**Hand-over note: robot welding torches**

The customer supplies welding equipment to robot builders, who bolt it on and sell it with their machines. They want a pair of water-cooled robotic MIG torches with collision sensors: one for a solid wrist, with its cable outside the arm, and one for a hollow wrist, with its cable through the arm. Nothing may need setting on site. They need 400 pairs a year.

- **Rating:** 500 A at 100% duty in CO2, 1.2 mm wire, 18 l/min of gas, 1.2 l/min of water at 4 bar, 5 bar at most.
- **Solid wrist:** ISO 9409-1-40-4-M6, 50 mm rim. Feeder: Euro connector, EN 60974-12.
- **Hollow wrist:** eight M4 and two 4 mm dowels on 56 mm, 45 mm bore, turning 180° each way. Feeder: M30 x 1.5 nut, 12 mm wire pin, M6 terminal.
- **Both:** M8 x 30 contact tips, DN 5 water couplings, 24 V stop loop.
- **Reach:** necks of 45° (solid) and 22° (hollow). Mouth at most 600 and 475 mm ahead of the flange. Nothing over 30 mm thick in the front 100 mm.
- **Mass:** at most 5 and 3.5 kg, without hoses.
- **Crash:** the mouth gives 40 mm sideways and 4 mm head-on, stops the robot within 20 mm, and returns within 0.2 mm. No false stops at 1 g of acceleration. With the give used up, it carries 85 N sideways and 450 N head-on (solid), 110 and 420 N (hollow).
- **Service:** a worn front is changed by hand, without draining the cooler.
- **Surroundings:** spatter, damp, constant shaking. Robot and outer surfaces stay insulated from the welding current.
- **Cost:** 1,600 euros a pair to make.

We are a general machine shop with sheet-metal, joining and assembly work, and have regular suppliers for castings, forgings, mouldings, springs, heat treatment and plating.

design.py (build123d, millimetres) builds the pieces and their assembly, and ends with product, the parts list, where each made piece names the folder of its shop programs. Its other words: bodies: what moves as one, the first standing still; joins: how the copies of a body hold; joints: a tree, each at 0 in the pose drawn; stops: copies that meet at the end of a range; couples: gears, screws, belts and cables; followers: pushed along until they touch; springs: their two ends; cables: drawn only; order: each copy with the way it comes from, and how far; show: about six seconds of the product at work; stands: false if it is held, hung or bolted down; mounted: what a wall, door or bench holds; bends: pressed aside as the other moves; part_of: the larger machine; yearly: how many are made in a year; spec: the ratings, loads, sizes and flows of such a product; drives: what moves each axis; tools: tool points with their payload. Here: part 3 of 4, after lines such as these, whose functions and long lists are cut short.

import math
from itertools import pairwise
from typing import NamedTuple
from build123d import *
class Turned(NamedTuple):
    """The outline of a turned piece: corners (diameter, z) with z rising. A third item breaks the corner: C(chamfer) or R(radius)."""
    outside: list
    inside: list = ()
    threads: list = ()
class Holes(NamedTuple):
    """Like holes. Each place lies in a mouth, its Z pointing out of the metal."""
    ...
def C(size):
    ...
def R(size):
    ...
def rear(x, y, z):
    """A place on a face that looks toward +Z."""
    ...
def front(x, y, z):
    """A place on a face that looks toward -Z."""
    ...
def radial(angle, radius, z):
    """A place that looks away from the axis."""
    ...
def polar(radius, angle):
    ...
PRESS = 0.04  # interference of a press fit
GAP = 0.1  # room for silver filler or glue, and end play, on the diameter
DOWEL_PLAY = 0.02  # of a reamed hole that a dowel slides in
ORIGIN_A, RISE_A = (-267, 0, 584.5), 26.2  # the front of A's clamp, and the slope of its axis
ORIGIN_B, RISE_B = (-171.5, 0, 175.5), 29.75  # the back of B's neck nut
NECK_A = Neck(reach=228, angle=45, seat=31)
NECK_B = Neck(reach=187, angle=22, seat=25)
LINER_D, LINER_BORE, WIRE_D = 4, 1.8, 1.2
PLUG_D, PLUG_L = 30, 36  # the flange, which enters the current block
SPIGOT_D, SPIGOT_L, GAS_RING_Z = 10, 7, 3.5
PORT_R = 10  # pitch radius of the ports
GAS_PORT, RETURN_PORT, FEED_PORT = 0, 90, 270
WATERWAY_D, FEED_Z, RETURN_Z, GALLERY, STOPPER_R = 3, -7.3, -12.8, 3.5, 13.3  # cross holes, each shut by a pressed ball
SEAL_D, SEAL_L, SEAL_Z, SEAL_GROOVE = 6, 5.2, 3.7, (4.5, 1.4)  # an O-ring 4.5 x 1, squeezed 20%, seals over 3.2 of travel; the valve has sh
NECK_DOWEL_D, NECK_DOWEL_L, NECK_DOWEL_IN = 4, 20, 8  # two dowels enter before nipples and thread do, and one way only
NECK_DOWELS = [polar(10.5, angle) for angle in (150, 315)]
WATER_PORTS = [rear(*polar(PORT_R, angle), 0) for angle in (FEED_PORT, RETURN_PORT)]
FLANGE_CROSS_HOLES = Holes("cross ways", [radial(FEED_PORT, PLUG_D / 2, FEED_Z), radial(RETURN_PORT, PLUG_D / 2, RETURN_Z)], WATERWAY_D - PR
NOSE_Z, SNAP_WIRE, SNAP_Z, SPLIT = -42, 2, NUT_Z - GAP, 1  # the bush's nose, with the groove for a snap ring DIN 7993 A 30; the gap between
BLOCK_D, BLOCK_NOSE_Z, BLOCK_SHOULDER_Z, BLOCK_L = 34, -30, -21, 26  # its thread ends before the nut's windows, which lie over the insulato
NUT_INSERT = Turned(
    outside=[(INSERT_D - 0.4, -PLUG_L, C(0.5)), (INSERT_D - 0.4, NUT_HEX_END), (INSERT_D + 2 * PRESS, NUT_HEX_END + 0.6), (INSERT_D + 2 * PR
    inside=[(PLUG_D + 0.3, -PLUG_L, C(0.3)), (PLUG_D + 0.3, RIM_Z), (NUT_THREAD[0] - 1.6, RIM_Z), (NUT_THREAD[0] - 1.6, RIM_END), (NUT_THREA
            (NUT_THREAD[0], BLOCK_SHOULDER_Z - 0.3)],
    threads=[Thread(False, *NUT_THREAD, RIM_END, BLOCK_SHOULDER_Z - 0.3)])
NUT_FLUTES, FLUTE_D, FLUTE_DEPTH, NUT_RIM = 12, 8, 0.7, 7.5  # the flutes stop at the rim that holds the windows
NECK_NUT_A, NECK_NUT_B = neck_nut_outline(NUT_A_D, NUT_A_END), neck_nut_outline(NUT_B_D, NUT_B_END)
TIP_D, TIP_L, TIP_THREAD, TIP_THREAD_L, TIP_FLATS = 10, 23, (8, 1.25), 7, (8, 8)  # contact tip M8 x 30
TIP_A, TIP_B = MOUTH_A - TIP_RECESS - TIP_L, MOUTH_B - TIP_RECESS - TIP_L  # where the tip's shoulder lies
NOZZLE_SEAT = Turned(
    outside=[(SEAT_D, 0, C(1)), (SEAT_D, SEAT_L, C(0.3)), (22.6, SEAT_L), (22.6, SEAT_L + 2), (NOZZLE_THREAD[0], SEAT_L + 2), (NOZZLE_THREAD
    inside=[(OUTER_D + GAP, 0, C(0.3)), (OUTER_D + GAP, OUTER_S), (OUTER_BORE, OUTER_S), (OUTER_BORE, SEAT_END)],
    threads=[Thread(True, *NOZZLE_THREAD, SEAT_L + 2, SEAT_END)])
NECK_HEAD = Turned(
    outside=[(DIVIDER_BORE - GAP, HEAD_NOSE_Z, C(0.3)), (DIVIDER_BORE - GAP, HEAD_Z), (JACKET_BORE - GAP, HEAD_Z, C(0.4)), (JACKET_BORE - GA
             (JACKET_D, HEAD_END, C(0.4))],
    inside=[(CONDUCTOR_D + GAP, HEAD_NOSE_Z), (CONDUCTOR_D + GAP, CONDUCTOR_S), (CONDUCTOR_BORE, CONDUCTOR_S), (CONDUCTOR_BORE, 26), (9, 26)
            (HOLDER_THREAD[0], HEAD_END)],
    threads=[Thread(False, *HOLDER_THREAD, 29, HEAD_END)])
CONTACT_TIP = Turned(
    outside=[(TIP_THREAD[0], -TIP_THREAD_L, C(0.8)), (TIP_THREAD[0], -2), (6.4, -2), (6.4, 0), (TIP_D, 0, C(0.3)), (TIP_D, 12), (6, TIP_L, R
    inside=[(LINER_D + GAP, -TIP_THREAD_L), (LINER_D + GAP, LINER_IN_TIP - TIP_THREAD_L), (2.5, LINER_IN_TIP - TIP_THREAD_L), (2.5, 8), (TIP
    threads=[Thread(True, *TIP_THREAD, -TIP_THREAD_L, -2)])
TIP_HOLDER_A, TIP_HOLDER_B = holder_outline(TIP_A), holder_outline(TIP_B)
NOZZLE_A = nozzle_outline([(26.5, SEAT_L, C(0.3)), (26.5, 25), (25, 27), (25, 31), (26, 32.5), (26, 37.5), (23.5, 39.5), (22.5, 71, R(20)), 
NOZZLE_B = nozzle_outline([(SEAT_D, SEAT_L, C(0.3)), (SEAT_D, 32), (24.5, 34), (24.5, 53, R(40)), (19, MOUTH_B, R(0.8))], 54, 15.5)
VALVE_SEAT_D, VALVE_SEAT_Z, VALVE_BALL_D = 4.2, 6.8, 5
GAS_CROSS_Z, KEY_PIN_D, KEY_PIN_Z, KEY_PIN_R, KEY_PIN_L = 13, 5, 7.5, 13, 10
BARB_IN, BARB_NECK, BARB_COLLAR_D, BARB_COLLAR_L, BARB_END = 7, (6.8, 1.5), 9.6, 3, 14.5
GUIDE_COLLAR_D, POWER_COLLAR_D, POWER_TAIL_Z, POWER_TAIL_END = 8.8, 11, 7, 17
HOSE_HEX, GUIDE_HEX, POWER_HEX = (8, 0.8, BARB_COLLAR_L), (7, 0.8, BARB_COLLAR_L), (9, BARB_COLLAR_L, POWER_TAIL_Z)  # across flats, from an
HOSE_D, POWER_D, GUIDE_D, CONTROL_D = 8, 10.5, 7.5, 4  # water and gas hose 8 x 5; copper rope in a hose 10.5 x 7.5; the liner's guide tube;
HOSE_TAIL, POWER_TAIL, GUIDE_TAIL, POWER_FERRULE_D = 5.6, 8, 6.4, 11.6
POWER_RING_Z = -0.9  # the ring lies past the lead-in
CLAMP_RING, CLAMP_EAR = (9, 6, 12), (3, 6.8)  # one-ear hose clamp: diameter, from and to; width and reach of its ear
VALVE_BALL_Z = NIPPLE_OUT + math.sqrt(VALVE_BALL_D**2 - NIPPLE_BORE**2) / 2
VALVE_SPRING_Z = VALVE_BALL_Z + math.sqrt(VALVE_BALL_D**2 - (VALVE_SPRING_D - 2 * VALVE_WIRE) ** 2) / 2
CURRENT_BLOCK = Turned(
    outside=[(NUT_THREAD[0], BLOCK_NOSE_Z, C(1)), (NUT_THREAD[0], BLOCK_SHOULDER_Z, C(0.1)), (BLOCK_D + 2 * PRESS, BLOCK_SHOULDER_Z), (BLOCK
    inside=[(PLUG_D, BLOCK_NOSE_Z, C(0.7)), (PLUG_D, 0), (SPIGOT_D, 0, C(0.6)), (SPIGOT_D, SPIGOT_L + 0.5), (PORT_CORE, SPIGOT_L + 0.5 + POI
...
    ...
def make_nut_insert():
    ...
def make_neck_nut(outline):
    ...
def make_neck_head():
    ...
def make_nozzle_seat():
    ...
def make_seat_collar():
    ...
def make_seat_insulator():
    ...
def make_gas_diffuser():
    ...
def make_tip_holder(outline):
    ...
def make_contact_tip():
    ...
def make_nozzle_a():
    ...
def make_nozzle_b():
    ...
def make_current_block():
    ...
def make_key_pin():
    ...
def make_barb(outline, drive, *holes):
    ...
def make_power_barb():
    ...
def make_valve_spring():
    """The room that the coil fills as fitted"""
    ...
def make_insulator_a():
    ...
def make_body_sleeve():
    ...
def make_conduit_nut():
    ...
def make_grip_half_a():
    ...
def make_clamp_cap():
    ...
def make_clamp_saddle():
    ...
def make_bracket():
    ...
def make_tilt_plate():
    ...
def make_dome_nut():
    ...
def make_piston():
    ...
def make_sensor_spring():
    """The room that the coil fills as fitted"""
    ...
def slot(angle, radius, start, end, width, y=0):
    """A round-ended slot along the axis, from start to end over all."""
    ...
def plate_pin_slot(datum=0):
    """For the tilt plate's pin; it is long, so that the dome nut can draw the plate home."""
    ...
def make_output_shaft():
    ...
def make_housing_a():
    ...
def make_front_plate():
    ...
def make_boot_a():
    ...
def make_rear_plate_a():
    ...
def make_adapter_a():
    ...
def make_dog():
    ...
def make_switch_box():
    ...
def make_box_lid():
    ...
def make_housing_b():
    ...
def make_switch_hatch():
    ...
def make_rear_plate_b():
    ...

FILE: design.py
def make_grip_half_b():
    with BuildPart() as half:
        add(half_ring(GRIP_HALF_B))
        with BuildSketch(), Locations((GRIP_B_D / 2, 0)):
            Circle(GRIP_LUG_D / 2)  # keeps it from turning with the conduit
        extrude(amount=GRIP_B_L)
    return half.part


def make_adapter_b():
    return plain(ADAPTER_B, ADAPTER_B_NOTCHES, ADAPTER_B_HEAD_HOLES, ADAPTER_B_WRIST_HOLES, ADAPTER_B_CLOCK_HOLE, ADAPTER_B_DOWEL_HOLES, ADAPTER_B_MOUNT_HOLES)


# ================================================================ Body of torch B
def make_insulator_b():
    return plain(INSULATOR_B, INSULATOR_B_HOLE)


def carrier_slots():
    """The slots for the key pin and the tilt plate's pin, and the window for the socket's wires."""
    pin = COUPLING_B + KEY_PIN_Z
    return [slot(0, PILOT_D / 2 - 1, pin - KEY_PIN_D / 2 - 1.5, pin + KEY_PIN_D / 2 + 0.5, KEY_PIN_D + PRESS + DOWEL_PLAY), plate_pin_slot(DATUM_B),
            slot(SOCKET_ANGLE, CARRIER_WINDOW_R, *CARRIER_WINDOW)]


def make_carrier():
    with BuildPart() as carrier:
        revolve(section(CARRIER), Axis.Z)
        for opening in carrier_slots():
            extrude(opening, 15, mode=Mode.SUBTRACT)
        drill(CARRIER_HOLES)
    return carrier.part


def barb_sleeve_window():
    return slot(SOCKET_ANGLE, CARRIER_WINDOW_R, *BARB_SLEEVE_WINDOW)


def make_barb_sleeve():
    with BuildPart() as sleeve:
        revolve(section(BARB_SLEEVE), Axis.Z)
        extrude(barb_sleeve_window(), 10, mode=Mode.SUBTRACT)
    return sleeve.part


def make_lock_ring():
    with BuildPart() as ring:
        revolve(section(LOCK_RING), Axis.Z)
        notches(LOCK_THREAD[0], LOCK_RING.outside[0][1], LOCK_NOTCH)  # for a face spanner
    return ring.part


def make_cover():
    return plain(COVER, COVER_HOLES, COVER_SOCKET_HOLE)


def make_boot_b():
    return plain(BOOT_B, BOOT_B_HOLE)


# ================================================================ Feeder ends
def make_rear_collar():
    return knurled(REAR_COLLAR, COLLAR_KNURL)


def hose_slots():
    length, width = EXIT_SLOT
    return [slot(180, HOSE_SLOT_R, z - width / 2 - before, z + width / 2 + length - before, width, y) for (y, z), before in ((RED_EXIT, 0), (BLUE_EXIT, length))]


def make_plug_housing():
    with BuildPart() as housing:
        revolve(section(PLUG_HOUSING), Axis.Z)
        notches(CONDUIT_THREAD[0], REAR_GRIP + GRIP_A_L, GRIP_NOTCH)
        for opening in hose_slots():
            extrude(opening, 20, mode=Mode.SUBTRACT)
        drill(*PLUG_HOUSING_HOLES)
    return housing.part


def make_euro_nut():
    with BuildPart() as nut:
        revolve(section(EURO_NUT), Axis.Z)
        flutes(EURO_FLUTES, EURO_NUT_D, EURO_FLUTE_D, EURO_NUT_Z, EURO_NUT_END)
    return nut.part


def make_euro_body():
    return plain(EURO_BODY, *EURO_FRONT_HOLES, *EURO_REAR_HOLES, EURO_TIE_HOLES)


def make_gas_pin():
    return plain(GAS_PIN)


def make_liner_stud():
    return plain(LINER_STUD)


def make_wire_pin():
    across, length = WIRE_PIN_FLATS
    with BuildPart() as pin:
        revolve(section(WIRE_PIN), Axis.Z)
        flats(across, WIRE_PIN_L - length, WIRE_PIN_L)
    return pin.part


def make_cable_head_a():
    with BuildPart() as head:
        revolve(section(CABLE_HEAD_A), Axis.Z)
        split(bisect_by=Plane.YZ.offset(HEAD_A_FLAT))
        drill(*HEAD_A_FRONT_HOLES, HEAD_A_SEAL, HEAD_A_TIE_HOLES, HEAD_A_CROSS_HOLE, HEAD_A_SCREW_HOLES)
        ring_lead_in(head, HEAD_A_SEAL)
    return head.part


def head_b_profile():
    with BuildSketch(Plane.XY.offset(HEAD_B_Z)) as profile:
        with Locations((0, PORT_R / 2)):
            SlotCenterToCenter(PORT_R, HEAD_B_W, rotation=90)
    return profile.sketch


def make_cable_head_b():
    with BuildPart() as head:
        extrude(head_b_profile(), CABLE_HEAD_L)
        drill(*HEAD_B_FRONT_HOLES, HEAD_B_SEAL, HEAD_B_SOCKET)
        ring_lead_in(head, HEAD_B_SEAL)
    return head.part


def make_stem_b():
    return tube(STEM_SOCKET_D, LINER_WAY_D, STEM_B_END - STEM_B_Z)


def trough_cut():
    """What is cut from the top of the sleeve to let the hoses out."""
    with BuildSketch(Plane.ZX) as cut:
        with Locations((TROUGH_Z, TROUGH_X)):
            RectangleRounded(70, 40, TROUGH_R, align=Align.MIN)
    return cut.sketch


def make_feeder_sleeve():
    with BuildPart() as sleeve:
        revolve(section(FEEDER_SLEEVE), Axis.Z)
        extrude(trough_cut(), CONDUIT_B_D, both=True, mode=Mode.SUBTRACT)
        drill(SLEEVE_HOLES)
    return sleeve.part


def pin_relief(terminal):
    """What is milled from the power pin above its foot: beside the terminal, or round the neck."""
    with BuildSketch(Plane.XY.offset(FOOT_Z)) as relief:
        with Locations((TROUGH_X, 0)):
            Rectangle(30, 60, align=(Align.MIN, Align.CENTER))
        if terminal:
            Rectangle(2 * TERMINAL_TOP + 2, TERMINAL_W, mode=Mode.SUBTRACT)
        else:
            Circle(PIN_NECK_D / 2, mode=Mode.SUBTRACT)
            Rectangle(10, PIN_NECK_D, align=(Align.MAX, Align.CENTER), mode=Mode.SUBTRACT)
        fillet([corner for corner in relief.vertices() if corner.X < TROUGH_X + 0.1 and abs(corner.Y) < 10], TERMINAL_R if terminal else PIN_NECK_R)
    return relief.sketch


def make_power_pin():
    with BuildPart() as pin:
        revolve(section(POWER_PIN), Axis.Z)
        extrude(pin_relief(True), TERMINAL_END - FOOT_Z, dir=(0, 0, 1), mode=Mode.SUBTRACT)
        extrude(pin_relief(False), TERMINAL_Z - FOOT_Z, dir=(0, 0, 1), mode=Mode.SUBTRACT)
        with Locations((PIN_SAW_AT[0], 0, PIN_SAW_AT[1])):
            Cylinder(PIN_SAW_D / 2, PIN_SLIT, rotation=(90, 0, 0), mode=Mode.SUBTRACT)
            Box(PIN_SAW_D, PIN_SLIT, PIN_SAW_D, align=(Align.CENTER, Align.CENTER, Align.MAX), mode=Mode.SUBTRACT)
        with Locations((*JAW_SAW_AT, JAW_END + PIN_SLIT / 2)):
            Cylinder(JAW_SAW_D / 2, PIN_SLIT, mode=Mode.SUBTRACT)
        drill(PIN_SOCKET, *POWER_PIN_HOLES)
    return pin.part


def make_contact_ring():
    return plain(CONTACT_RING, CONTACT_RING_HOLES)


def make_feeder_nut():
    with BuildPart() as nut:
        revolve(section(FEEDER_NUT), Axis.Z)
        flutes(FEEDER_FLUTES, FEEDER_NUT_D, FLUTE_D, FEEDER_NUT_Z, FEEDER_NUT_END)
    return nut.part


# ================================================================ Bought parts
HEX_KEY = {2: 1.5, 3: 2.5, 4: 3, 5: 4, 6: 5, 8: 6, 12: 10}
CAP_HEAD = {2: 3.8, 3: 5.5, 4: 7, 5: 8.5, 6: 10, 8: 13, 12: 18}
BUTTON_HEAD = {3: 5.7, 8: 14}


def screw(d, length, head, key):
    """A screw whose shank points to -Z; head is the rest of its outline."""
    top = head[-1][1]
    with BuildPart() as piece:
        revolve(section(Turned([(d, -length, C(min(0.12 * d, 0.6))), *head])), Axis.Z)
        with BuildSketch(Plane.XY.offset(top)):
            RegularPolygon(key / 2, 6, major_radius=False)
        extrude(amount=-0.45 * d, mode=Mode.SUBTRACT)
    return piece.part


def make_cap_screw(d, length):
    return screw(d, length, [(d, 0), (CAP_HEAD[d], 0), (CAP_HEAD[d], d, C(0.1 * d))], HEX_KEY[d])


def make_countersunk_screw(d, length):
    return screw(d, length, [(d, -0.62 * d), (2.24 * d, 0)], HEX_KEY[d] * 0.8)


def make_button_screw(d, length):
    return screw(d, length, [(d, 0), (BUTTON_HEAD[d], 0), (BUTTON_HEAD[d], 0.1 * d), (BUTTON_HEAD[d] - 0.4 * d, 0.42 * d, R(0.5 * d)), (0.8 * d, 0.55 * d)], HEX_KEY[d] * 0.8)


def make_set_screw(d, length):
    return screw(d, length, [(d, 0)], d / 2)


def make_washer():
    return tube(*WASHER)


def make_dowel(d, length):
    return plain(Turned([(d, 0, C(0.1 * d)), (d, length, C(0.1 * d))]))


def make_spring_pin(d, length):
    with BuildPart() as pin:
        revolve(section(Turned([(d, 0, C(0.4)), (d, length, C(0.4))], [(0.6 * d, 0), (0.6 * d, length)])), Axis.Z)
        Box(d, 0.4, 2 * length, align=(Align.MIN, Align.CENTER, Align.CENTER), mode=Mode.SUBTRACT)
    return pin.part


def make_ball(d):
    with BuildPart() as ball:
        Sphere(d / 2)
    return ball.part


def make_o_ring(bore, cord):
    with BuildPart() as ring:
        Torus((bore + cord) / 2, cord / 2)
    return ring.part


def make_snap_ring(shaft, wire):
    with BuildPart() as ring:
        with BuildSketch(Plane.XZ), Locations((shaft / 2, 0)):
            Circle(wire / 2)
        revolve(axis=Axis.Z, revolution_arc=348)
    return ring.part


def make_parallel_key(length, width):
    with BuildPart() as key:
        with BuildSketch():
            SlotOverall(length, width)
        extrude(amount=width)
    return key.part


def make_flanged_insert():
    """Its knurl is left out"""
    d, length, flange, thick = INSERT_A
    return plain(Turned([(d, -length + thick, C(0.3)), (d, 0), (flange, 0), (flange, thick)], [(5, -length + thick), (5, thick)]))


def make_threaded_insert():
    d, length = INSERT_B
    return plain(Turned([(d, -length), (d, 0)], [(3, -length), (3, 0)]))


def make_conduit(d, root, bore, pitch, first, length):
    """Corrugated conduit; first is the middle of its first groove. Its thin wall is corrugated inside too, and drawn with a plain bore"""
    count = int((length - first - pitch / 4) / pitch) + 1
    grooves = [(across, first + k * pitch + along * pitch) for k in range(count) for across, along in ((d, -0.25), (root, -0.19), (root, 0.19), (d, 0.25))]
    return plain(Turned([(d, 0), *grooves, (d, length)], [(bore, 0), (bore, length)]))

def water_way(inside, leaves, level):
    """The way of a water hose out of the Euro plug: a bend inside the housing, a sweep below it, and a straight run."""
    (y, z), (x, radius, end) = leaves, level
    return [(inside[0], y, inside[1]), (inside[0], y, z, HOSE_R), (x, y, z, radius), (x, y, end)]


RED_WAY = water_way((RETURN_A_AT[0], HEAD_A_Z - BARB_END), RED_EXIT, RED_A)
BLUE_WAY = water_way((LAY_A["feed"][0], 0), BLUE_EXIT, BLUE_A)


def bends(corners, radius=0):
    """Points with their directions along straights that meet in bends; a corner's fourth item is its own radius."""
    places = [Vector(corner[:3]) for corner in corners]
    ways = [(b - a).normalized() for a, b in pairwise(places)]
    points = [(places[0], ways[0])]
    for corner, place, (into, out) in zip(corners[1:], places[1:], pairwise(ways)):
        r, half = corner[3] if len(corner) == 4 else radius, math.radians(into.get_angle(out)) / 2
        if half > 1e-6:
            crown = place + (out - into).normalized() * r * (1 / math.cos(half) - 1)
            points += [(place - into * r * math.tan(half), into), (crown, (into + out).normalized()), (place + out * r * math.tan(half), out)]
    return [*points, (places[-1], ways[-1])]


def guard_path(way):
    """A hose guard begins in the housing's wall, and leaves the hose's end bare."""
    _, *points, end = [place for place, _ in bends(way)]
    inner = Edge.make_three_point_arc(*points[:3])
    with BuildLine() as path:
        ThreePointArc(inner @ GUARD_FROM, inner @ ((GUARD_FROM + 1) / 2), points[2])
        Line(points[2], points[3])
        ThreePointArc(*points[3:])
        Line(points[5], end - Vector(0, 0, GUARD_BARE))
    return path.wire()


def make_hose_guard(way):
    path = guard_path(way)
    with BuildPart() as guard:
        with BuildSketch(Plane(path @ 0, z_dir=path % 0)):
            Circle(GUARD_ROOT / 2)
            Circle(GUARD_BORE / 2, mode=Mode.SUBTRACT)
        sweep(path=path)
        with BuildSketch(Plane(path @ 0, z_dir=path % 0)):
            Circle(GUARD_D / 2)  # a plain cuff, which is bonded in the housing's wall
            Circle((GUARD_BORE + GUARD_ROOT) / 4, mode=Mode.SUBTRACT)
        sweep(path=path.trim(0, GUARD_CUFF * GUARD_PITCH / path.length))
        ribs = [(k + 0.75) * GUARD_PITCH / path.length for k in range(GUARD_CUFF, int((path.length - MARKER_LAP) / GUARD_PITCH))]
        with Locations(*[Plane(path @ at, z_dir=path % at) * Pos(0, 0, -GUARD_PITCH / 4) for at in ribs]):
            add(tube(GUARD_D, (GUARD_BORE + GUARD_ROOT) / 2, GUARD_PITCH / 2))
    return guard.part


def make_marker_sleeve():
    """Shrunk over the end of a hose guard and the hose's ferrule; z = 0 is the hose's end."""
    inside = [(GUARD_ROOT, -GUARD_BARE - MARKER_LAP), (GUARD_ROOT, -GUARD_BARE), (HOSE_D + GAP, 1.5 - GUARD_BARE), (HOSE_D + GAP, -1.5), (HOSE_D + 1.4, 0),
              (HOSE_D + 1.4, MARKER_LAP)]
    return plain(Turned([(d + 0.7, z) for d, z in inside], inside))


def make_ferrule(d, hose, tail, start, end):
    """Crimped over a hose and down onto its barb."""
    return plain(Turned([(d, start, C(0.4)), (d, end)], [(tail, start), (tail, start + 1), (hose + 0.2, start + 1), (hose + 0.2, end)]))


def make_hose_clamp():
    """A one-ear clamp, which side pincers close between its neighbours; it is drawn in one with the hose that it squeezes"""
    (d, start, end), (width, reach) = CLAMP_RING, CLAMP_EAR
    with BuildPart() as clamp:
        with BuildSketch(Plane.XY.offset(start)):
            Circle(d / 2)
            RectangleRounded(reach, width, 0.8, align=(Align.MIN, Align.CENTER))
            Circle(HOSE_TAIL / 2, mode=Mode.SUBTRACT)
        extrude(amount=end - start)
    return clamp.part


def make_quick_nipple():
    """Nipple of a DN 5 quick coupling; its tail is a barb's."""
    nose = [(7, -19, C(0.6)), (7, -14), (9.5, -12.5), (9.5, -10.5), (7.6, -9.5), (7.6, -7), (9.5, -6), (9.5, -2), (8, -1.5), (8, 0), (9.5, 0), (9.5, BARB_COLLAR_L)]
    return plain(Turned([*nose, (HOSE_TAIL, BARB_COLLAR_L), (HOSE_TAIL, 5), (HOSE_TAIL - 0.6, BARB_END)], [(5, -19), (5, 0), (3.2, 1), (3.2, BARB_END)]))


def make_dust_cap():
    """A cap on the nipple's nose, tied by a strap to a ring on the ferrule."""
    rise, thick = CAP_STRAP
    with BuildPart() as cap:
        with BuildLine():
            ThreePointArc((5, 0, 8), (rise, 0, -7), (5, 0, -24))
        with BuildSketch(Plane((5, 0, 8), x_dir=(0, 1, 0), z_dir=(0.92, 0, -0.38))):
            Rectangle(3, thick)
        sweep()
        revolve(section(Turned([(13, 5.5), (13, 10.5)])), Axis.Z)
        revolve(section(Turned([(13, -27, R(1.5)), (13, -15)])), Axis.Z)
        with Locations((-7, 0, 8)):
            Box(4, 3, 3)  # pull tab
        revolve(section(Turned([(6.8, -19), (6.8, -14), (HOSE_D + 1.1, -14), (HOSE_D + 1.1, 12)])), Axis.Z, mode=Mode.SUBTRACT)
    return cap.part


def make_liner_nipple():
    return plain(Turned([(LINER_WAY_D - GAP, -12), (LINER_WAY_D - GAP, 0), (8, 0), (8, 4)], [(LINER_BORE, -12), (LINER_BORE, 1), (4, 4)]))  # funnelled, to lead the wire in


def make_wire():
    with BuildPart() as wire:
        Cylinder(WIRE_D / 2, TIP_L, align=(Align.CENTER, Align.CENTER, Align.MIN))
    return wire.part


def make_socket():
    major = SOCKET_THREAD[0]
    return plain(Turned([(6, -SOCKET_TAIL - 1.5), (6, -SOCKET_TAIL), (major, -SOCKET_TAIL, C(0.4)), (major, 0), (SOCKET_D, 0), (SOCKET_D, SOCKET_H, C(0.8))]),
                 Holes("mouth", [rear(0, 0, SOCKET_H)], 8, 5))


def make_plug_ring():
    with BuildPart() as ring:
        revolve(section(Turned([(8, -4.5), (8, 0), (9.5, 0), (9.5, 7, C(0.6))])), Axis.Z)
    return ring.part


def make_plug_body():
    return plain(Turned([(8, 7), (8, 21, R(3)), (5.5, PLUG_BODY_END, R(0.8))]))


def angled_plug_path():
    """It turns from the socket's axis to the upright."""
    side, rise = polar(6, SOCKET_ANGLE)
    with BuildLine() as path:
        Line((0, 0, 0), (0, 0, 2))
        bend = TangentArc((0, 0, 2), (0, side - 6, 2 + rise), tangent=(0, 0, 1))
        Line(bend @ 1, bend @ 1 + (bend % 1) * 4)
    return path.wire()


def make_angled_plug():
    with BuildPart() as plug:
        with BuildSketch():
            Circle(4.75)
        sweep(path=angled_plug_path())
        Cylinder(4, 4.5, align=(Align.CENTER, Align.CENTER, Align.MAX))
    return plug.part


def make_gland():
    """Its spiral bend protector is drawn as rings"""
    turns = [corner for k in range(5) for d in [14 - 0.6 * k] for corner in ((d - 3, 15 + 3 * k), (d - 3, 16 + 3 * k), (d, 16 + 3 * k), (d, 18 + 3 * k))]
    with BuildPart() as gland:
        revolve(section(Turned([(12, -7), (12, 0), (13, 0), (13, 15), *turns], [(7.2, -7), (7.2, turns[-1][1])])), Axis.Z)
        for z, height in ((0, 4.5), (6, 9)):
            with BuildSketch(Plane.XY.offset(z)):
                RegularPolygon(7.5, 6, major_radius=False)
                Circle(5, mode=Mode.SUBTRACT)
            extrude(amount=height)
    return gland.part


def make_grommet():
    return plain(Turned([(7, -5), (7, 0), (8.5, 0), (8.5, 1.5, R(0.7))], [(CONTROL_D + 1, -5), (CONTROL_D, -2), (CONTROL_D, 1.5)]))


def make_switch_case():
    length, height, thick = SWITCH_SIZE
    with BuildPart() as case:
        with Locations((0, height / 2 - SWITCH_FOOT, thick / 2)):
            Box(length, height, thick)
        chamfer(case.edges().filter_by(Axis.Z), 0.4)
        with GridLocations(SWITCH_PITCH, 0, 2, 1):
            Hole(1)
        with Locations(Location((SWITCH_PLUNGER_X, height - SWITCH_FOOT - 1, thick / 2), (90, 0, 0))):
            Cylinder(0.85, 2.4, mode=Mode.SUBTRACT)  # the plunger's guide
    return case.part


def make_switch_plunger():
    with BuildPart() as plunger:
        with Locations(Location((SWITCH_PLUNGER_X, SWITCH_HELD, SWITCH_SIZE[2] / 2), (90, 0, 0))):
            Cylinder(0.8, 2.1, align=(Align.CENTER, Align.CENTER, Align.MIN))
        fillet(plunger.edges().group_by(Axis.Y)[-1], 0.3)
    return plunger.part


def make_switch_terminals():
    with BuildPart() as terminals:
        with Locations((0, -SWITCH_FOOT - 1.75, SWITCH_SIZE[2] / 2)), GridLocations(TERMINAL_PITCH, 0, 3, 1):
            Box(0.5, 3.5, 1.2)
    return terminals.part


# ================================================================ Frames
def torch_frame(origin, rise):
    along, up = polar(1, rise)
    return Plane(origin, x_dir=(-up, 0, along), z_dir=(along, 0, up)).location


def seats(holes):
    """Where the heads of screws bear in these holes."""
    return [place * Pos(0, 0, -holes.counterbore[1] if holes.counterbore else 0) for place in holes.places]


TORCH_A, TORCH_B = torch_frame(ORIGIN_A, RISE_A), torch_frame(ORIGIN_B, RISE_B)
JOINT_A, JOINT_B = COUPLINGS = TORCH_A * Pos(0, 0, COUPLING_A), TORCH_B * Pos(0, 0, COUPLING_B)
NUT_A, NUT_B = NUTS = JOINT_A, JOINT_B * Rot(0, 0, 30)
FRONT_A, FRONT_B = FRONTS = JOINT_A * front_end(NECK_A), JOINT_B * front_end(NECK_B)
TIPS = FRONT_A * Pos(0, 0, TIP_A), FRONT_B * Pos(0, 0, TIP_B)
SENSOR_A, SENSOR_B = TORCH_A * Pos(-OFFSET_A, 0, DATUM_A), TORCH_B * Pos(0, 0, DATUM_B)
WORKS_A = SENSOR_A * Rot(0, 0, CLOCK_A)
WORKS = WORKS_A, SENSOR_B
SWITCH_A = SENSOR_A * Plane((BOX_SEAT + BOX_FLOOR, -SWITCH_PLUNGER_X, SWITCH_A_Z), x_dir=(0, 1, 0), z_dir=(1, 0, 0)).location
SWITCH_B = SENSOR_B * Plane((HATCH_SEAT, 0, SWITCH_B_Z), x_dir=(0, -1, 0), z_dir=(-1, 0, 0)).location
SWITCHES = SWITCH_A, SWITCH_B
SOCKET_A, SOCKET_B = SOCKETS = TORCH_A * radial(SOCKET_ANGLE, SOCKET_A_R, SOCKET_A_Z), TORCH_B * radial(SOCKET_ANGLE, SOCKET_B_R, SOCKET_B_Z)
EURO, FEEDER = TORCH_A * Pos(0, 0, PLUG_A), TORCH_B * Pos(0, 0, FEEDER_B)
WIRE_PINS = EURO * Pos(WIRE_PIN_X, 0, EURO_FACE), FEEDER * Pos(0, 0, PIN_B_Z)
WATER = [coupling * port for coupling in COUPLINGS for port in WATER_PORTS]
HOSE_BARBS = [*[coupling * BLOCK_PORTS[port] for coupling in COUPLINGS for port in (GAS_PORT, FEED_PORT)],
              EURO * front(*RETURN_A_AT, HEAD_A_Z), EURO * front(GAS_PIN_X, 0, EURO_Z), FEEDER * rear(0, PORT_R, HEAD_B_END)]
HOSE_CLAMPS = [*[coupling * BLOCK_PORTS[port] * Rot(0, 0, port - 45) for coupling in COUPLINGS for port in (GAS_PORT, FEED_PORT)],  # each ear looks where pincers reach it
               HOSE_BARBS[4] * Rot(0, 0, 180), HOSE_BARBS[6] * Rot(0, 0, 180)]
POWER_BARBS = [*[coupling * BLOCK_PORTS[RETURN_PORT] for coupling in COUPLINGS], EURO * front(*POWER_A_AT, HEAD_A_Z), FEEDER * front(0, PORT_R, HEAD_B_Z)]
GUIDE_BARBS = [*[coupling * rear(0, 0, BLOCK_L) for coupling in COUPLINGS], EURO * front(WIRE_PIN_X, 0, HEAD_A_Z), FEEDER * front(0, 0, HEAD_B_Z)]
BESIDE_HEAD, LEAD_B_Y = HEAD_B_W / 2 + HOSE_D / 2 + 0.3, 16.5
NIPPLES = [frame * front(x, y, end + BARB_END) for frame, x, y, end in (
    (EURO, RED_A[0], RED_EXIT[0], RED_A[2]), (EURO, BLUE_A[0], BLUE_EXIT[0], BLUE_A[2]),
    (FEEDER, RED_B[0], PORT_R, RED_B[1]), (FEEDER, BLUE_B[0], -BESIDE_HEAD, BLUE_B[1]), (FEEDER, GAS_B[0], 0, GAS_B[1]))]
PLUGS = [SOCKET_B * Pos(0, 0, SOCKET_H), EURO * front(LEAD_A[0], LEAD_EXIT[0], LEAD_A[2] + PLUG_BODY_END), FEEDER * front(LEAD_B[0], LEAD_B_Y, LEAD_B[1] + PLUG_BODY_END)]
CONDUIT_B_Z = GRIP_B_Z + GAP
SPRING_PLACES = [works * Pos(*polar(SPRING_R, angle), SPRING_Z) for works in WORKS for angle in SPRING_ANGLES]
HALVES = Rot(0, 0, 0), Rot(0, 0, 180)

if __name__ == "__main__":
    flange, valve_nipple, bush, insert, head, seat = make_neck_flange(), make_valve_nipple(), make_neck_bush(), make_nut_insert(), make_neck_head(), make_nozzle_seat()
    seat_insulator, diffuser, tip, block, key_pin = make_seat_insulator(), make_gas_diffuser(), make_contact_tip(), make_current_block(), make_key_pin()
    hose_barb, power_barb, guide_barb, valve_spring = make_barb(HOSE_BARB, HOSE_HEX), make_power_barb(), make_barb(GUIDE_BARB, GUIDE_HEX), make_valve_spring()
    grip_a, grip_b, piston, spring, wire_pin = make_grip_half_a(), make_grip_half_b(), make_piston(), make_sensor_spring(), make_wire_pin()
    tilt_plate, dome_nut, hose_clamp, quick_nipple, dust_cap = make_tilt_plate(), make_dome_nut(), make_hose_clamp(), make_quick_nipple(), make_dust_cap()
    hose_ferrule = make_ferrule(HOSE_D + 1.4, HOSE_D, HOSE_TAIL, BARB_COLLAR_L, BARB_END)
    power_ferrule = make_ferrule(POWER_FERRULE_D, POWER_D, POWER_TAIL, POWER_TAIL_Z, POWER_TAIL_END)
    assembly = Compound(children=[
        JOINT_A * make_conductor(NECK_A),  # Conductor A-1
        JOINT_B * make_conductor(NECK_B),  # Conductor B-1
        JOINT_A * make_divider(NECK_A),  # Water divider A-1
        JOINT_B * make_divider(NECK_B),  # Water divider B-1
        JOINT_A * make_jacket(NECK_A),  # Water jacket A-1
        JOINT_B * make_jacket(NECK_B),  # Water jacket B-1
        JOINT_A * make_neck_sleeve(NECK_A),  # Neck sleeving A-1
        JOINT_B * make_neck_sleeve(NECK_B),  # Neck sleeving B-1
        JOINT_A * make_outer_tube(NECK_A),  # Outer tube A-1
        JOINT_B * make_outer_tube(NECK_B),  # Outer tube B-1
        JOINT_A * make_neck_liner(NECK_A, TIP_A),  # Neck liner A-1
        JOINT_B * make_neck_liner(NECK_B, TIP_B),  # Neck liner B-1
        *[coupling * flange for coupling in COUPLINGS],  # Neck flange
        *[coupling * place * Pos(0, 0, STOPPER_R - PLUG_D / 2) * make_ball(WATERWAY_D) for coupling in COUPLINGS for place in FLANGE_CROSS_HOLES.places],  # Flange stopper
        *[port * valve_nipple for port in WATER],  # Valve nipple
        *[port * Pos(0, 0, SEAL_Z) * make_o_ring(4.5, 1) for port in WATER],  # Water O-ring
        *[coupling * Pos(0, 0, GAS_RING_Z) * make_o_ring(7.5, 1.5) for coupling in COUPLINGS],  # Gas O-ring
        *[coupling * Pos(x, y, -NECK_DOWEL_IN) * make_dowel(NECK_DOWEL_D, NECK_DOWEL_L) for coupling in COUPLINGS for x, y in NECK_DOWELS],  # Neck dowel
        *[coupling * bush for coupling in COUPLINGS],  # Neck bush
        *[place * insert for place in NUTS],  # Nut insert
        NUT_A * make_neck_nut(NECK_NUT_A),  # Neck nut A-1
        NUT_B * make_neck_nut(NECK_NUT_B),  # Neck nut B-1
        *[coupling * Pos(0, 0, SNAP_Z - SNAP_WIRE / 2) * Rot(0, 0, 270) * make_snap_ring(PLUG_D, SNAP_WIRE) for coupling in COUPLINGS],  # Nut snap ring
        *[front_frame * head for front_frame in FRONTS],  # Neck head
        *[front_frame * seat for front_frame in FRONTS],  # Nozzle seat
        FRONT_B * make_seat_collar(),  # Seat collar-1
        *[front_frame * seat_insulator for front_frame in FRONTS],  # Seat insulator
        *[front_frame * diffuser for front_frame in FRONTS],  # Gas diffuser
        FRONT_A * make_tip_holder(TIP_HOLDER_A),  # Tip holder A-1
        FRONT_B * make_tip_holder(TIP_HOLDER_B),  # Tip holder B-1
        *[place * tip for place in TIPS],  # Contact tip
        *[place * make_wire() for place in TIPS],  # Welding wire
        FRONT_A * make_nozzle_a(),  # Gas nozzle A-1
        FRONT_B * make_nozzle_b(),  # Gas nozzle B-1

        *[coupling * block for coupling in COUPLINGS],  # Current block
        *[coupling * radial(GAS_PORT, BLOCK_D / 2 - 1.7, GAS_CROSS_Z) * make_ball(WATERWAY_D) for coupling in COUPLINGS],  # Block stopper
        *[port * Pos(0, 0, VALVE_BALL_Z) * make_ball(VALVE_BALL_D) for port in WATER],  # Valve ball
        *[port * Pos(0, 0, VALVE_SPRING_Z) * valve_spring for port in WATER],  # Valve spring
        *[coupling * radial(0, KEY_PIN_R, KEY_PIN_Z) * key_pin for coupling in COUPLINGS],  # Key pin
        *[place * hose_barb for place in HOSE_BARBS],  # Hose barb
        *[place * power_barb for place in POWER_BARBS],  # Power barb
        *[place * guide_barb for place in GUIDE_BARBS],  # Guide barb
        *[place * Pos(0, 0, POWER_RING_Z) * make_o_ring(6.5, 1) for place in POWER_BARBS],  # Power O-ring
        *[place * hose_clamp for place in HOSE_CLAMPS],  # Hose clamp
        HOSE_BARBS[5] * hose_ferrule,  # Hose ferrule-1
        *[place * power_ferrule for place in POWER_BARBS],  # Power ferrule
        *[place * make_socket() for place in SOCKETS],  # Sensor socket

        TORCH_A * make_insulator_a(),  # Body insulator A-1
        TORCH_A * make_body_sleeve(),  # Body sleeve-1
        *[TORCH_A * place * Pos(0, 0, SET_GROOVE_D / 2 + SET_SCREW_L - BODY_RING_D / 2) * make_set_screw(4, SET_SCREW_L) for place in BODY_SET_HOLES.places],  # Body set screw
        SOCKET_A * Pos(0, 0, SOCKET_H) * make_angled_plug(),  # Angled plug-1
        TORCH_A * Pos(0, 0, CONDUIT_A_Z) * make_conduit(CONDUIT_A_D, CONDUIT_A_ROOT, CONDUIT_A_BORE, CONDUIT_A_PITCH, CONDUIT_A_PITCH / 2, CONDUIT_A_L),  # Conduit A-1
        *[TORCH_A * place * half * grip_a for place in (front(0, 0, GRIP_A_Z + GRIP_A_L), rear(0, 0, REAR_GRIP_Z)) for half in HALVES],  # Conduit grip A
        TORCH_A * make_conduit_nut(),  # Conduit nut-1
        TORCH_A * make_clamp_cap(),  # Clamp cap-1
        TORCH_A * make_clamp_saddle(),  # Clamp saddle-1
        *[TORCH_A * place * make_cap_screw(5, 20) for place in seats(CAP_HOLES)],  # Clamp screw
        *[TORCH_A * place * make_cap_screw(5, 16) for place in seats(SADDLE_TOP_HOLES[1])],  # Saddle screw
        *[TORCH_A * place * Pos(0, 0, -SADDLE_DOWEL_IN) * make_dowel(SADDLE_DOWEL_D, 12) for place in BRACKET_TOP_HOLES[1].places],  # Saddle dowel
        TORCH_A * make_bracket(),  # Bracket-1
        TORCH_A * seats(BRACKET_PINCH_HOLES[1])[0] * make_cap_screw(8, 20),  # Pinch screw-1
        TORCH_A * seats(BRACKET_END_HOLE)[0] * make_cap_screw(12, 20),  # Stub screw-1

        *[works * piston for works in WORKS],  # Piston
        *[works * tilt_plate for works in WORKS],  # Tilt plate
        *[works * dome_nut for works in WORKS],  # Dome nut
        *[works * radial(0, PLATE_PIN_R, PLATE_PIN_Z) * make_spring_pin(PLATE_PIN_D, PLATE_PIN_L) for works in WORKS],  # Plate pin
        *[works * Pos(*polar(STOP_R, angle), WALL_Z - STOP_IN) * make_dowel(STOP_D, STOP_L) for works in WORKS for angle in STOP_ANGLES],  # Stop dowel
        *[place * spring for place in SPRING_PLACES],  # Sensor spring
        *[works * Pos(*polar(BALL_R, angle), PIVOT_Z) * make_ball(BALL_D) for works in WORKS for angle in BALL_ANGLES],  # Seat ball
        *[place * make_switch_case() for place in SWITCHES],  # Switch case
        *[place * make_switch_plunger() for place in SWITCHES],  # Switch plunger
        *[place * make_switch_terminals() for place in SWITCHES],  # Switch terminals

        SENSOR_A * make_housing_a(),  # Sensor housing A-1
        WORKS_A * make_output_shaft(),  # Output shaft-1
        SENSOR_A * side_plane(180, STUB_D / 2 - STUB_KEY_DEPTH).location * Pos(STUB_KEY_Z, 0, 0) * make_parallel_key(*STUB_KEY),  # Stub key-1
        SENSOR_A * make_boot_a(),  # Dust boot A-1
        SENSOR_A * make_front_plate(),  # Front plate-1
        *[SENSOR_A * place * make_countersunk_screw(4, 10) for place in FRONT_PLATE_HOLES.places],  # Front plate screw
        SENSOR_A * seats(GREASE_HOLES[1])[0] * make_button_screw(8, 10),  # Grease plug-1
        WORKS_A * PISTON_DOG_HOLE.places[0] * make_dog(),  # Switch dog-1
        SENSOR_A * make_rear_plate_a(),  # Rear plate A-1
        *[SENSOR_A * place * make_countersunk_screw(5, 20) for place in PLATE_A_HOLES[0].places],  # Rear plate screw
        SENSOR_A * make_adapter_a(),  # Wrist adapter A-1
        SENSOR_A * Pos(*MOUNT_A_DOWEL, (HOUSING_END + PLATE_A_END - MOUNT_DOWEL_L) / 2) * make_dowel(4, MOUNT_DOWEL_L),  # Mount dowel A-1
        *[SENSOR_A * place * make_flanged_insert() for place in seats(ADAPTER_A_INSERT_HOLES)],  # Adapter insert A
        *[SENSOR_A * place * make_cap_screw(5, 80) for place in seats(HOUSING_A_FRONT_HOLES[1])],  # Adapter screw A
        SENSOR_A * make_switch_box(),  # Switch box-1
        *[SWITCH_A * Pos(side * SWITCH_PITCH / 2, 0, SWITCH_SIZE[2]) * make_cap_screw(2, 10) for side in (1, -1)],  # Switch screw A
        SENSOR_A * make_box_lid(),  # Box lid-1
        *[SENSOR_A * place * make_cap_screw(3, 40) for place in seats(LID_HOLES[0])],  # Box screw
        SENSOR_A * LID_HOLES[1].places[0] * make_gland(),  # Cable gland-1

        EURO * make_rear_collar(),  # Rear collar-1
        EURO * make_plug_housing(),  # Plug housing-1
        *[EURO * place * Pos(0, 0, -PLUG_SCREW_SUNK) * make_countersunk_screw(4, 8) for place in PLUG_HOUSING_HOLES[0].places],  # Plug screw
        EURO * make_cable_head_a(),  # Cable head A-1
        EURO * HEAD_A_CROSS_HOLE.places[0] * Pos(0, 0, -2.2) * make_ball(HEAD_A_WAY_D),  # Head stopper-1
        EURO * make_euro_body(),  # Euro body-1
        WIRE_PINS[0] * make_liner_stud(),  # Liner stud-1
        *[EURO * place * make_cap_screw(4, 50) for place in seats(EURO_TIE_HOLES)],  # Tie screw
        EURO * Pos(GAS_PIN_X, 0, EURO_FACE) * make_gas_pin(),  # Gas pin-1
        EURO * Pos(GAS_PIN_X, 0, EURO_FACE + GAS_PIN_RING_Z) * make_o_ring(4, 1),  # Gas pin O-ring-1
        EURO * make_euro_nut(),  # Euro nut-1
        *[place * Pos(0, 0, STEM_IN_PIN) * make_liner_nipple() for place in WIRE_PINS],  # Liner nipple
        *[place * wire_pin for place in WIRE_PINS],  # Wire pin
        EURO * make_hose_guard(RED_WAY),  # Return guard-1
        EURO * make_hose_guard(BLUE_WAY),  # Feed guard-1
        NIPPLES[0] * front(0, 0, BARB_END) * make_marker_sleeve(),  # Red marker sleeve-1
        NIPPLES[1] * front(0, 0, BARB_END) * make_marker_sleeve(),  # Blue marker sleeve-1
        EURO * PLUG_HOUSING_HOLES[1].places[0] * make_grommet(),  # Grommet-1

        TORCH_B * make_insulator_b(),  # Body insulator B-1
        TORCH_B * make_carrier(),  # Carrier-1
        TORCH_B * make_barb_sleeve(),  # Barb sleeve-1
        TORCH_B * make_lock_ring(),  # Lock ring-1
        TORCH_B * make_cover(),  # Front cover-1
        *[TORCH_B * place * make_countersunk_screw(3, 8) for place in COVER_HOLES.places],  # Cover screw
        TORCH_B * make_boot_b(),  # Dust boot B-1
        SENSOR_B * make_housing_b(),  # Sensor housing B-1
        SENSOR_B * make_switch_hatch(),  # Switch hatch-1

        *[SWITCH_B * Pos(side * SWITCH_PITCH / 2, 0, SWITCH_SIZE[2]) * make_cap_screw(2, 8) for side in (1, -1)],  # Switch screw B
        *[SENSOR_B * place * make_button_screw(3, 6) for place in seats(HATCH_HOLES[0])],  # Hatch screw
        SENSOR_B * make_rear_plate_b(),  # Rear plate B-1
        *[SENSOR_B * place * make_countersunk_screw(4, 12) for place in BAND_HOLES.places],  # Band screw
        SENSOR_B * make_adapter_b(),  # Wrist adapter B-1
        SENSOR_B * PLATE_B_DOWEL_HOLE.places[0] * Pos(0, 0, MOUNT_B_DOWEL_OUT - 8) * make_dowel(4, 8),  # Mount dowel B-1
        *[SENSOR_B * place * Pos(0, 0, -0.5) * make_threaded_insert() for place in ADAPTER_B_MOUNT_HOLES.places],  # Adapter insert B
        *[SENSOR_B * place * make_countersunk_screw(3, 12) for place in PLATE_B_MOUNT_HOLES.places],  # Adapter screw B

        TORCH_B * Pos(0, 0, CONDUIT_B_Z) * make_conduit(CONDUIT_B_D, CONDUIT_B_ROOT, CONDUIT_B_BORE, CONDUIT_B_PITCH, GRIP_B_RIB - GAP, FEEDER_B - CONDUIT_B_Z),  # Conduit B-1
        *[TORCH_B * Pos(0, 0, GRIP_B_Z) * half * grip_b for half in HALVES],  # Conduit grip B
        FEEDER * make_feeder_sleeve(),  # Feeder sleeve-1
        *[FEEDER * place * make_countersunk_screw(4, 10) for place in SLEEVE_HOLES.places],  # Sleeve screw
        FEEDER * make_cable_head_b(),  # Cable head B-1
        FEEDER * Pos(0, 0, STEM_B_Z) * make_stem_b(),  # Power stem B-1
        FEEDER * make_power_pin(),  # Power pin-1
        FEEDER * POWER_PIN_HOLES[0].places[0] * make_washer(),  # Terminal washer-1
        FEEDER * POWER_PIN_HOLES[0].places[0] * Pos(0, 0, WASHER[2]) * make_cap_screw(6, 20),  # Terminal screw-1
        FEEDER * make_feeder_nut(),  # Feeder nut-1
        FEEDER * make_contact_ring(),  # Contact ring-1

        *[place * quick_nipple for place in NIPPLES],  # Quick nipple
        *[place * hose_ferrule for place in NIPPLES],  # Nipple ferrule
        NIPPLES[2] * dust_cap,  # Red dust cap-1
        NIPPLES[3] * dust_cap,  # Blue dust cap-1
        *[place * make_plug_ring() for place in PLUGS],  # Plug ring
        *[place * make_plug_body() for place in PLUGS],  # Plug body
    ])


# ================================================================ Product
def at(frame, x=0, y=0, z=0):
    return [round(value, 3) for value in (frame * Pos(x, y, z)).position]


def way(frame, x=0, y=0, z=1):
    return [round(value, 5) for value in (frame * Pos(x, y, z)).position - frame.position]


def copies(name, *numbers):
    return [f"{name}-{number}" for number in numbers]


def made(material, finish, *features):
    """A piece that the shop makes; features are the outlines and holes whose threads take another made piece."""
    threads = []
    for feature in features:
        if isinstance(feature, Turned):
            threads += [{"male": t.male, "d": t.d, "pitch": t.pitch, "from": [0, 0, t.start], "to": [0, 0, t.end]} for t in feature.threads]
        elif feature.pitch:
            threads += [{"male": False, "d": feature.d, "pitch": feature.pitch, "from": at(place), "to": at(place, z=-feature.depth)} for place in feature.places]
    return {"material": material, "finish": finish, **({"threads": threads} if threads else {})}


def bought(name, material=None, finish=None, grams=None, **more):
    return {key: value for key, value in {"bought": name, "material": material, "finish": finish, "grams": grams, **more}.items() if value is not None}


def male_thread(d, pitch, length):
    return [{"male": True, "d": d, "pitch": pitch, "from": [0, 0, 0], "to": [0, 0, -length]}]


def female_thread(d, pitch, start, end):
    return [{"male": False, "d": d, "pitch": pitch, "from": [0, 0, start], "to": [0, 0, end]}]


ALUMINIUM, BRASS, BRAZING_BRASS, STEEL, LAMINATE, POLYAMIDE = "aluminium 6061-T6", "brass C360", "brass CW617N", "alloy steel 42CrMo4", "phenolic laminate", "PA6-GF30"
CASE_STEEL = "case-hardening steel 16MnCr5"
BLACK, GRAPHITE, RED, BLACK_ANODISED, BLACKENED = "black plastic", "#2e2e2e plastic", "#d8232a plastic", "black anodised", "blackened steel"

MADE = {
    **{f"{name} {torch}": made("copper", "copper") for name in ("Conductor", "Water divider", "Water jacket") for torch in "AB"},
    **{f"Outer tube {torch}": made("stainless steel 304", "stainless steel") for torch in "AB"},
    "Neck flange": made(BRAZING_BRASS, "brass"),
    "Valve nipple": made("stainless steel 303", "stainless steel"),
    "Neck bush": made(LAMINATE, BLACK),
    "Nut insert": made(BRASS, "brass", NUT_INSERT),
    "Neck nut A": made(POLYAMIDE, RED),
    "Neck nut B": made(POLYAMIDE, RED),
    "Neck head": made("copper", "copper", NECK_HEAD),
    "Nozzle seat": made(BRAZING_BRASS, "brass", NOZZLE_SEAT),
    "Seat collar": made("stainless steel 304", "stainless steel"),
    "Tip holder A": made("copper", "copper", TIP_HOLDER_A),  # copper, which leads the tip's heat to the water
    "Tip holder B": made("copper", "copper", TIP_HOLDER_B),
    "Contact tip": made("copper", "copper", CONTACT_TIP),
    "Gas nozzle A": made("copper", "chrome", NOZZLE_A),
    "Gas nozzle B": made("copper", "chrome", NOZZLE_B),
    "Current block": made(BRASS, "brass", CURRENT_BLOCK, *BLOCK_REAR_HOLES),
    "Valve spring": made("stainless steel 304", "stainless steel"),
    "Key pin": made(LAMINATE, "brown plastic"),
    "Hose barb": made(BRASS, "brass", HOSE_BARB),
    "Power barb": made("copper", "silver", POWER_BARB),
    "Guide barb": made(BRASS, "brass", GUIDE_BARB),
    "Body insulator A": made(LAMINATE, BLACK),
    "Body sleeve": made(ALUMINIUM, "aluminium", BODY_SLEEVE),
    "Conduit grip A": made("acetal (POM)", BLACK),
    "Conduit nut": made(ALUMINIUM, "aluminium", CONDUIT_NUT),
    "Clamp cap": made(ALUMINIUM, "aluminium"),
    "Clamp saddle": made(ALUMINIUM, "aluminium"),
    "Bracket": made(ALUMINIUM, "aluminium"),
    "Tilt plate": made(CASE_STEEL, BLACKENED),
    "Dome nut": made(CASE_STEEL, BLACKENED, DOME_NUT),
    "Piston": made("phosphor bronze", "bronze", PISTON_DOG_HOLE),
    "Sensor spring": made("spring steel", "zinc steel"),
    "Sensor housing A": made(ALUMINIUM, "aluminium"),
    "Output shaft": made(STEEL, BLACKENED, OUTPUT_SHAFT),
    "Dust boot A": made("silicone", "black rubber"),
    "Front plate": made(ALUMINIUM, BLACK_ANODISED),
    "Switch dog": made("stainless steel 303", "stainless steel", DOG),
    "Rear plate A": made(ALUMINIUM, BLACK_ANODISED),
    "Wrist adapter A": made(LAMINATE, GRAPHITE),
    "Switch box": made(ALUMINIUM, BLACK_ANODISED),
    "Box lid": made(ALUMINIUM, BLACK_ANODISED),
    "Rear collar": made(ALUMINIUM, "aluminium", REAR_COLLAR),
    "Plug housing": made(POLYAMIDE, GRAPHITE, PLUG_HOUSING),
    "Cable head A": made(BRASS, "brass", *HEAD_A_FRONT_HOLES),
    "Euro body": made(BRAZING_BRASS, "brass", *EURO_FRONT_HOLES),
    "Liner stud": made(BRAZING_BRASS, "brass", LINER_STUD),
    "Gas pin": made(BRASS, "brass"),
    "Euro nut": made(POLYAMIDE, GRAPHITE),
    "Wire pin": made(BRASS, "brass", WIRE_PIN),
    "Body insulator B": made(LAMINATE, BLACK),
    "Carrier": made(ALUMINIUM, "aluminium", CARRIER),
    "Barb sleeve": made(LAMINATE, "brown plastic"),
    "Lock ring": made("stainless steel 303", "stainless steel", LOCK_RING),
    "Front cover": made(POLYAMIDE, GRAPHITE),
    "Dust boot B": made("silicone", "#2e2e2e rubber"),
    "Sensor housing B": made(ALUMINIUM, "aluminium"),
    "Switch hatch": made(ALUMINIUM, "aluminium"),
    "Rear plate B": made(ALUMINIUM, BLACK_ANODISED),
    "Wrist adapter B": made(LAMINATE, GRAPHITE, ADAPTER_B_MOUNT_HOLES),
    "Conduit grip B": made("acetal (POM)", BLACK),
    "Feeder sleeve": made(LAMINATE, GRAPHITE),
    "Cable head B": made(BRAZING_BRASS, "brass", *HEAD_B_FRONT_HOLES),
    "Power stem B": made("copper", "copper"),
    "Power pin": made(BRASS, "brass", POWER_PIN),
    "Feeder nut": made(POLYAMIDE, BLACK),
    "Contact ring": made(BRASS, "brass", CONTACT_RING),
}

SWITCH = "sealed microswitch IP67 with pin plunger and solder pins, 12.8 x 6.5 x 5.8, 1 A 30 V DC"  # the chamber's grease reaches it
PLUG = "sensor plug M8, 4 poles, 30 V 3 A, moulded on its lead"
FERRULE = bought("crimp ferrule for hose 8 x 5", "brass", "nickel", 1.7)
BOUGHT = {
    **{f"Neck sleeving {torch}": bought("braided glass-fibre sleeving 16 x 1.3, class C", "glass-fibre fabric", "white fabric", 20) for torch in "AB"},
    **{f"Neck liner {torch}": bought("coiled steel neck liner 4 x 1.8 with nipple, for 1.2 wire", "spring steel", "steel", 20, flexible=True) for torch in "AB"},
    "Seat insulator": bought("alumina tube 19 x 16, ground, 25 long", "alumina ceramic", "white ceramic", 7.5),
    "Gas diffuser": bought("ceramic gas diffuser for a 500 A MIG torch, a wear part", "alumina ceramic", "white ceramic", 7),
    "Welding wire": bought("welding wire G3Si1 1.2", "steel", "copper", 0.2, prop=True),
    "Flange stopper": bought("ball 3, stainless steel 316", "stainless steel", "stainless steel", 0.11),
    "Block stopper": bought("ball 3, stainless steel 316", "stainless steel", "stainless steel", 0.11),
    "Head stopper": bought("ball 4, stainless steel 316", "stainless steel", "stainless steel", 0.27),
    "Valve ball": bought("ball 5, stainless steel 316", "stainless steel", "stainless steel", 0.52),
    "Seat ball": bought("BALL 12"),
    "Water O-ring": bought("ORING 4.5x1", "rubber FKM"),
    "Power O-ring": bought("ORING 6.5x1", "rubber FKM"),
    "Gas O-ring": bought("ORING 7.5x1.5", "rubber FKM"),
    "Gas pin O-ring": bought("ORING 4x1", "rubber NBR"),
    "Neck dowel": bought("ISO2338 4x20"),
    "Plate pin": bought("slotted spring pin ISO8752 4 x 8", "spring steel", BLACKENED, 0.5),
    "Mount dowel A": bought("ISO2338 4x16"),
    "Mount dowel B": bought("ISO2338 4x8"),
    "Stop dowel": bought("hardened dowel pin ISO8734 6 x 20", "bearing steel", "steel", 4.4),
    "Saddle dowel": bought("ISO2338 4x12"),
    "Nut snap ring": bought("round wire snap ring DIN7993 A 30", "spring steel", BLACKENED, 2.2),
    "Adapter insert A": bought("knurled press-in insert M5 with flange, 7.5 x 5.5", "stainless steel", "stainless steel", 1.4,
                               threads=female_thread(5, 0.8, INSERT_A[3] - INSERT_A[1], INSERT_A[3])),
    "Adapter insert B": bought("threaded insert M3, outside M5 x 0.5, 6 long", "stainless steel", "stainless steel", 0.5,
                               threads=[*male_thread(INSERT_B[0], 0.5, INSERT_B[1]), *female_thread(3, 0.5, -INSERT_B[1], 0)]),
    "Hose clamp": bought("one-ear hose clamp for hose 8 x 5", "stainless steel", "stainless steel", 0.9),
    "Hose ferrule": FERRULE,
    "Nipple ferrule": FERRULE,
    "Power ferrule": bought("crimp ferrule for water-cooled power cable 10.5", "copper", "copper", 1.8),
    "Sensor socket": bought("sensor panel socket M8, 4 poles, 30 V 3 A, thread M10 x 0.75", "brass", "nickel", 7, threads=male_thread(*SOCKET_THREAD, SOCKET_TAIL)),
    "Angled plug": bought("angled sensor plug M8, 4 poles, 30 V 3 A, moulded on its lead", "TPU", BLACK, 3),
    "Plug ring": bought(PLUG, "brass", "nickel", 3),
    "Plug body": bought(PLUG, "TPU", BLACK, 1.5),
    "Conduit A": bought("corrugated conduit PA6, 32 outside", "PA6", GRAPHITE, 75),
    "Conduit B": bought("corrugated conduit PA6, 39 outside", "PA6", GRAPHITE, 80),
    "Return guard": bought("corrugated conduit PA6, NW 8.5", "PA6", BLACK, 3, flexible=True),
    "Feed guard": bought("corrugated conduit PA6, NW 8.5", "PA6", BLACK, 3, flexible=True),
    "Red marker sleeve": bought("heat-shrink sleeve 12.7, 2:1, red", "PVC", "#a82430 plastic", 0.2, flexible=True),
    "Blue marker sleeve": bought("heat-shrink sleeve 12.7, 2:1, blue", "PVC", "#2c3f9a plastic", 0.2, flexible=True),
    "Grommet": bought("cable grommet for a 7 mm hole and a 4 mm cable", "rubber EPDM", "black rubber", 0.2),
    "Liner nipple": bought("rear nipple of the coiled steel liner 4 x 1.8", "brass", "brass", 3),
    "Quick nipple": bought("quick coupling nipple DN 5 with a tail for hose 8 x 5", "brass", "brass", 8),
    "Red dust cap": bought("dust cap with strap for a DN 5 nipple, red", "TPE", "#d23a44 rubber", 2),
    "Blue dust cap": bought("dust cap with strap for a DN 5 nipple, blue", "TPE", "#1f6fae rubber", 2),
    "Cable gland": bought("cable gland M12 x 1.5 with spiral bend protector, for a 6 mm cable, PA6", "PA6", BLACK, 4, threads=male_thread(12, 1.5, 7)),
    "Switch case": bought(SWITCH, "PBT", BLACK, 0.45),
    "Switch plunger": bought(SWITCH, "POM", "red plastic", 0.01),
    "Switch terminals": bought(SWITCH, "brass", "brass", 0.07),
    "Stub key": bought("parallel key DIN6885 A 3 x 3 x 14, steel C45", "steel", "steel", 0.9),
    "Body set screw": bought("ISO4026 M4x5", finish="zinc steel"),
    "Clamp screw": bought("ISO4762 M5x20", finish="zinc steel"),
    "Saddle screw": bought("ISO4762 M5x16"),
    "Pinch screw": bought("ISO4762 M8x20", finish=BLACKENED),
    "Stub screw": bought("ISO4762 M12x20", finish=BLACKENED),
    "Box screw": bought("ISO4762 M3x40", finish=BLACKENED),
    "Switch screw A": bought("ISO4762 M2x10"),
    "Switch screw B": bought("ISO4762 M2x8"),
    "Terminal screw": bought("ISO4762 M6x20", finish="brass"),
    "Terminal washer": bought("ISO7089 M6", finish="brass"),
    "Grease plug": bought("ISO7380 M8x10", finish="zinc steel"),
    "Front plate screw": bought("ISO10642 M4x10", finish=BLACKENED),
    "Band screw": bought("ISO10642 M4x12", finish="zinc steel"),
    "Rear plate screw": bought("ISO10642 M5x20"),
    "Adapter screw A": bought("ISO4762 M5x80", finish=BLACKENED),
    "Adapter screw B": bought("ISO10642 M3x12", finish=BLACKENED),
    "Cover screw": bought("ISO10642 M3x8", finish=BLACKENED),
    "Hatch screw": bought("ISO7380 M3x6", finish="zinc steel"),
    "Tie screw": bought("ISO4762 M4x50", finish="zinc steel"),
    "Sleeve screw": bought("ISO10642 M4x10", finish="zinc steel"),
    "Plug screw": bought("countersunk screw M4 x 8, nylon", "PA6", BLACK, 0.2, threads=male_thread(4, 0.7, 8)),  # keeps the housing's outside dead
}


class Torch(NamedTuple):
    """What both torches have: its letter, the number of its copy of shared pieces, and its frames."""

    letter: str
    n: int
    coupling: Location
    front: Location
    tip: Location
    works: Location

    def one(self, name):
        return f"{name} {self.letter}-1" if f"{name} {self.letter}" in MADE | BOUGHT else f"{name}-{self.n}"

    def some(self, name, count):
        return copies(name, *range((self.n - 1) * count + 1, self.n * count + 1))

    def body(self, name):
        return f"{self.letter} {name}"


A, B = TORCHES = [Torch(letter, n + 1, COUPLINGS[n], FRONTS[n], TIPS[n], WORKS[n]) for n, letter in enumerate("AB")]
VALVES = ("feed valve", "return valve")


def neck_copies(t):
    single = ("Conductor", "Water divider", "Water jacket", "Neck sleeving", "Outer tube", "Neck liner", "Neck flange", "Gas O-ring", "Nut snap ring", "Neck head", "Neck bush",
              "Nozzle seat", "Seat insulator", "Gas diffuser", "Tip holder", "Contact tip", "Gas nozzle")
    return [*map(t.one, single), *[copy for name in ("Flange stopper", "Valve nipple", "Water O-ring", "Neck dowel") for copy in t.some(name, 2)]]


def block_copies(t):
    single = ("Current block", "Block stopper", "Key pin", "Power barb", "Power O-ring", "Guide barb", "Power ferrule", "Sensor socket", "Body insulator", "Tilt plate",
              "Dome nut", "Plate pin")
    return [*map(t.one, single), *t.some("Valve spring", 2), *t.some("Hose barb", 2), *t.some("Hose clamp", 2)]
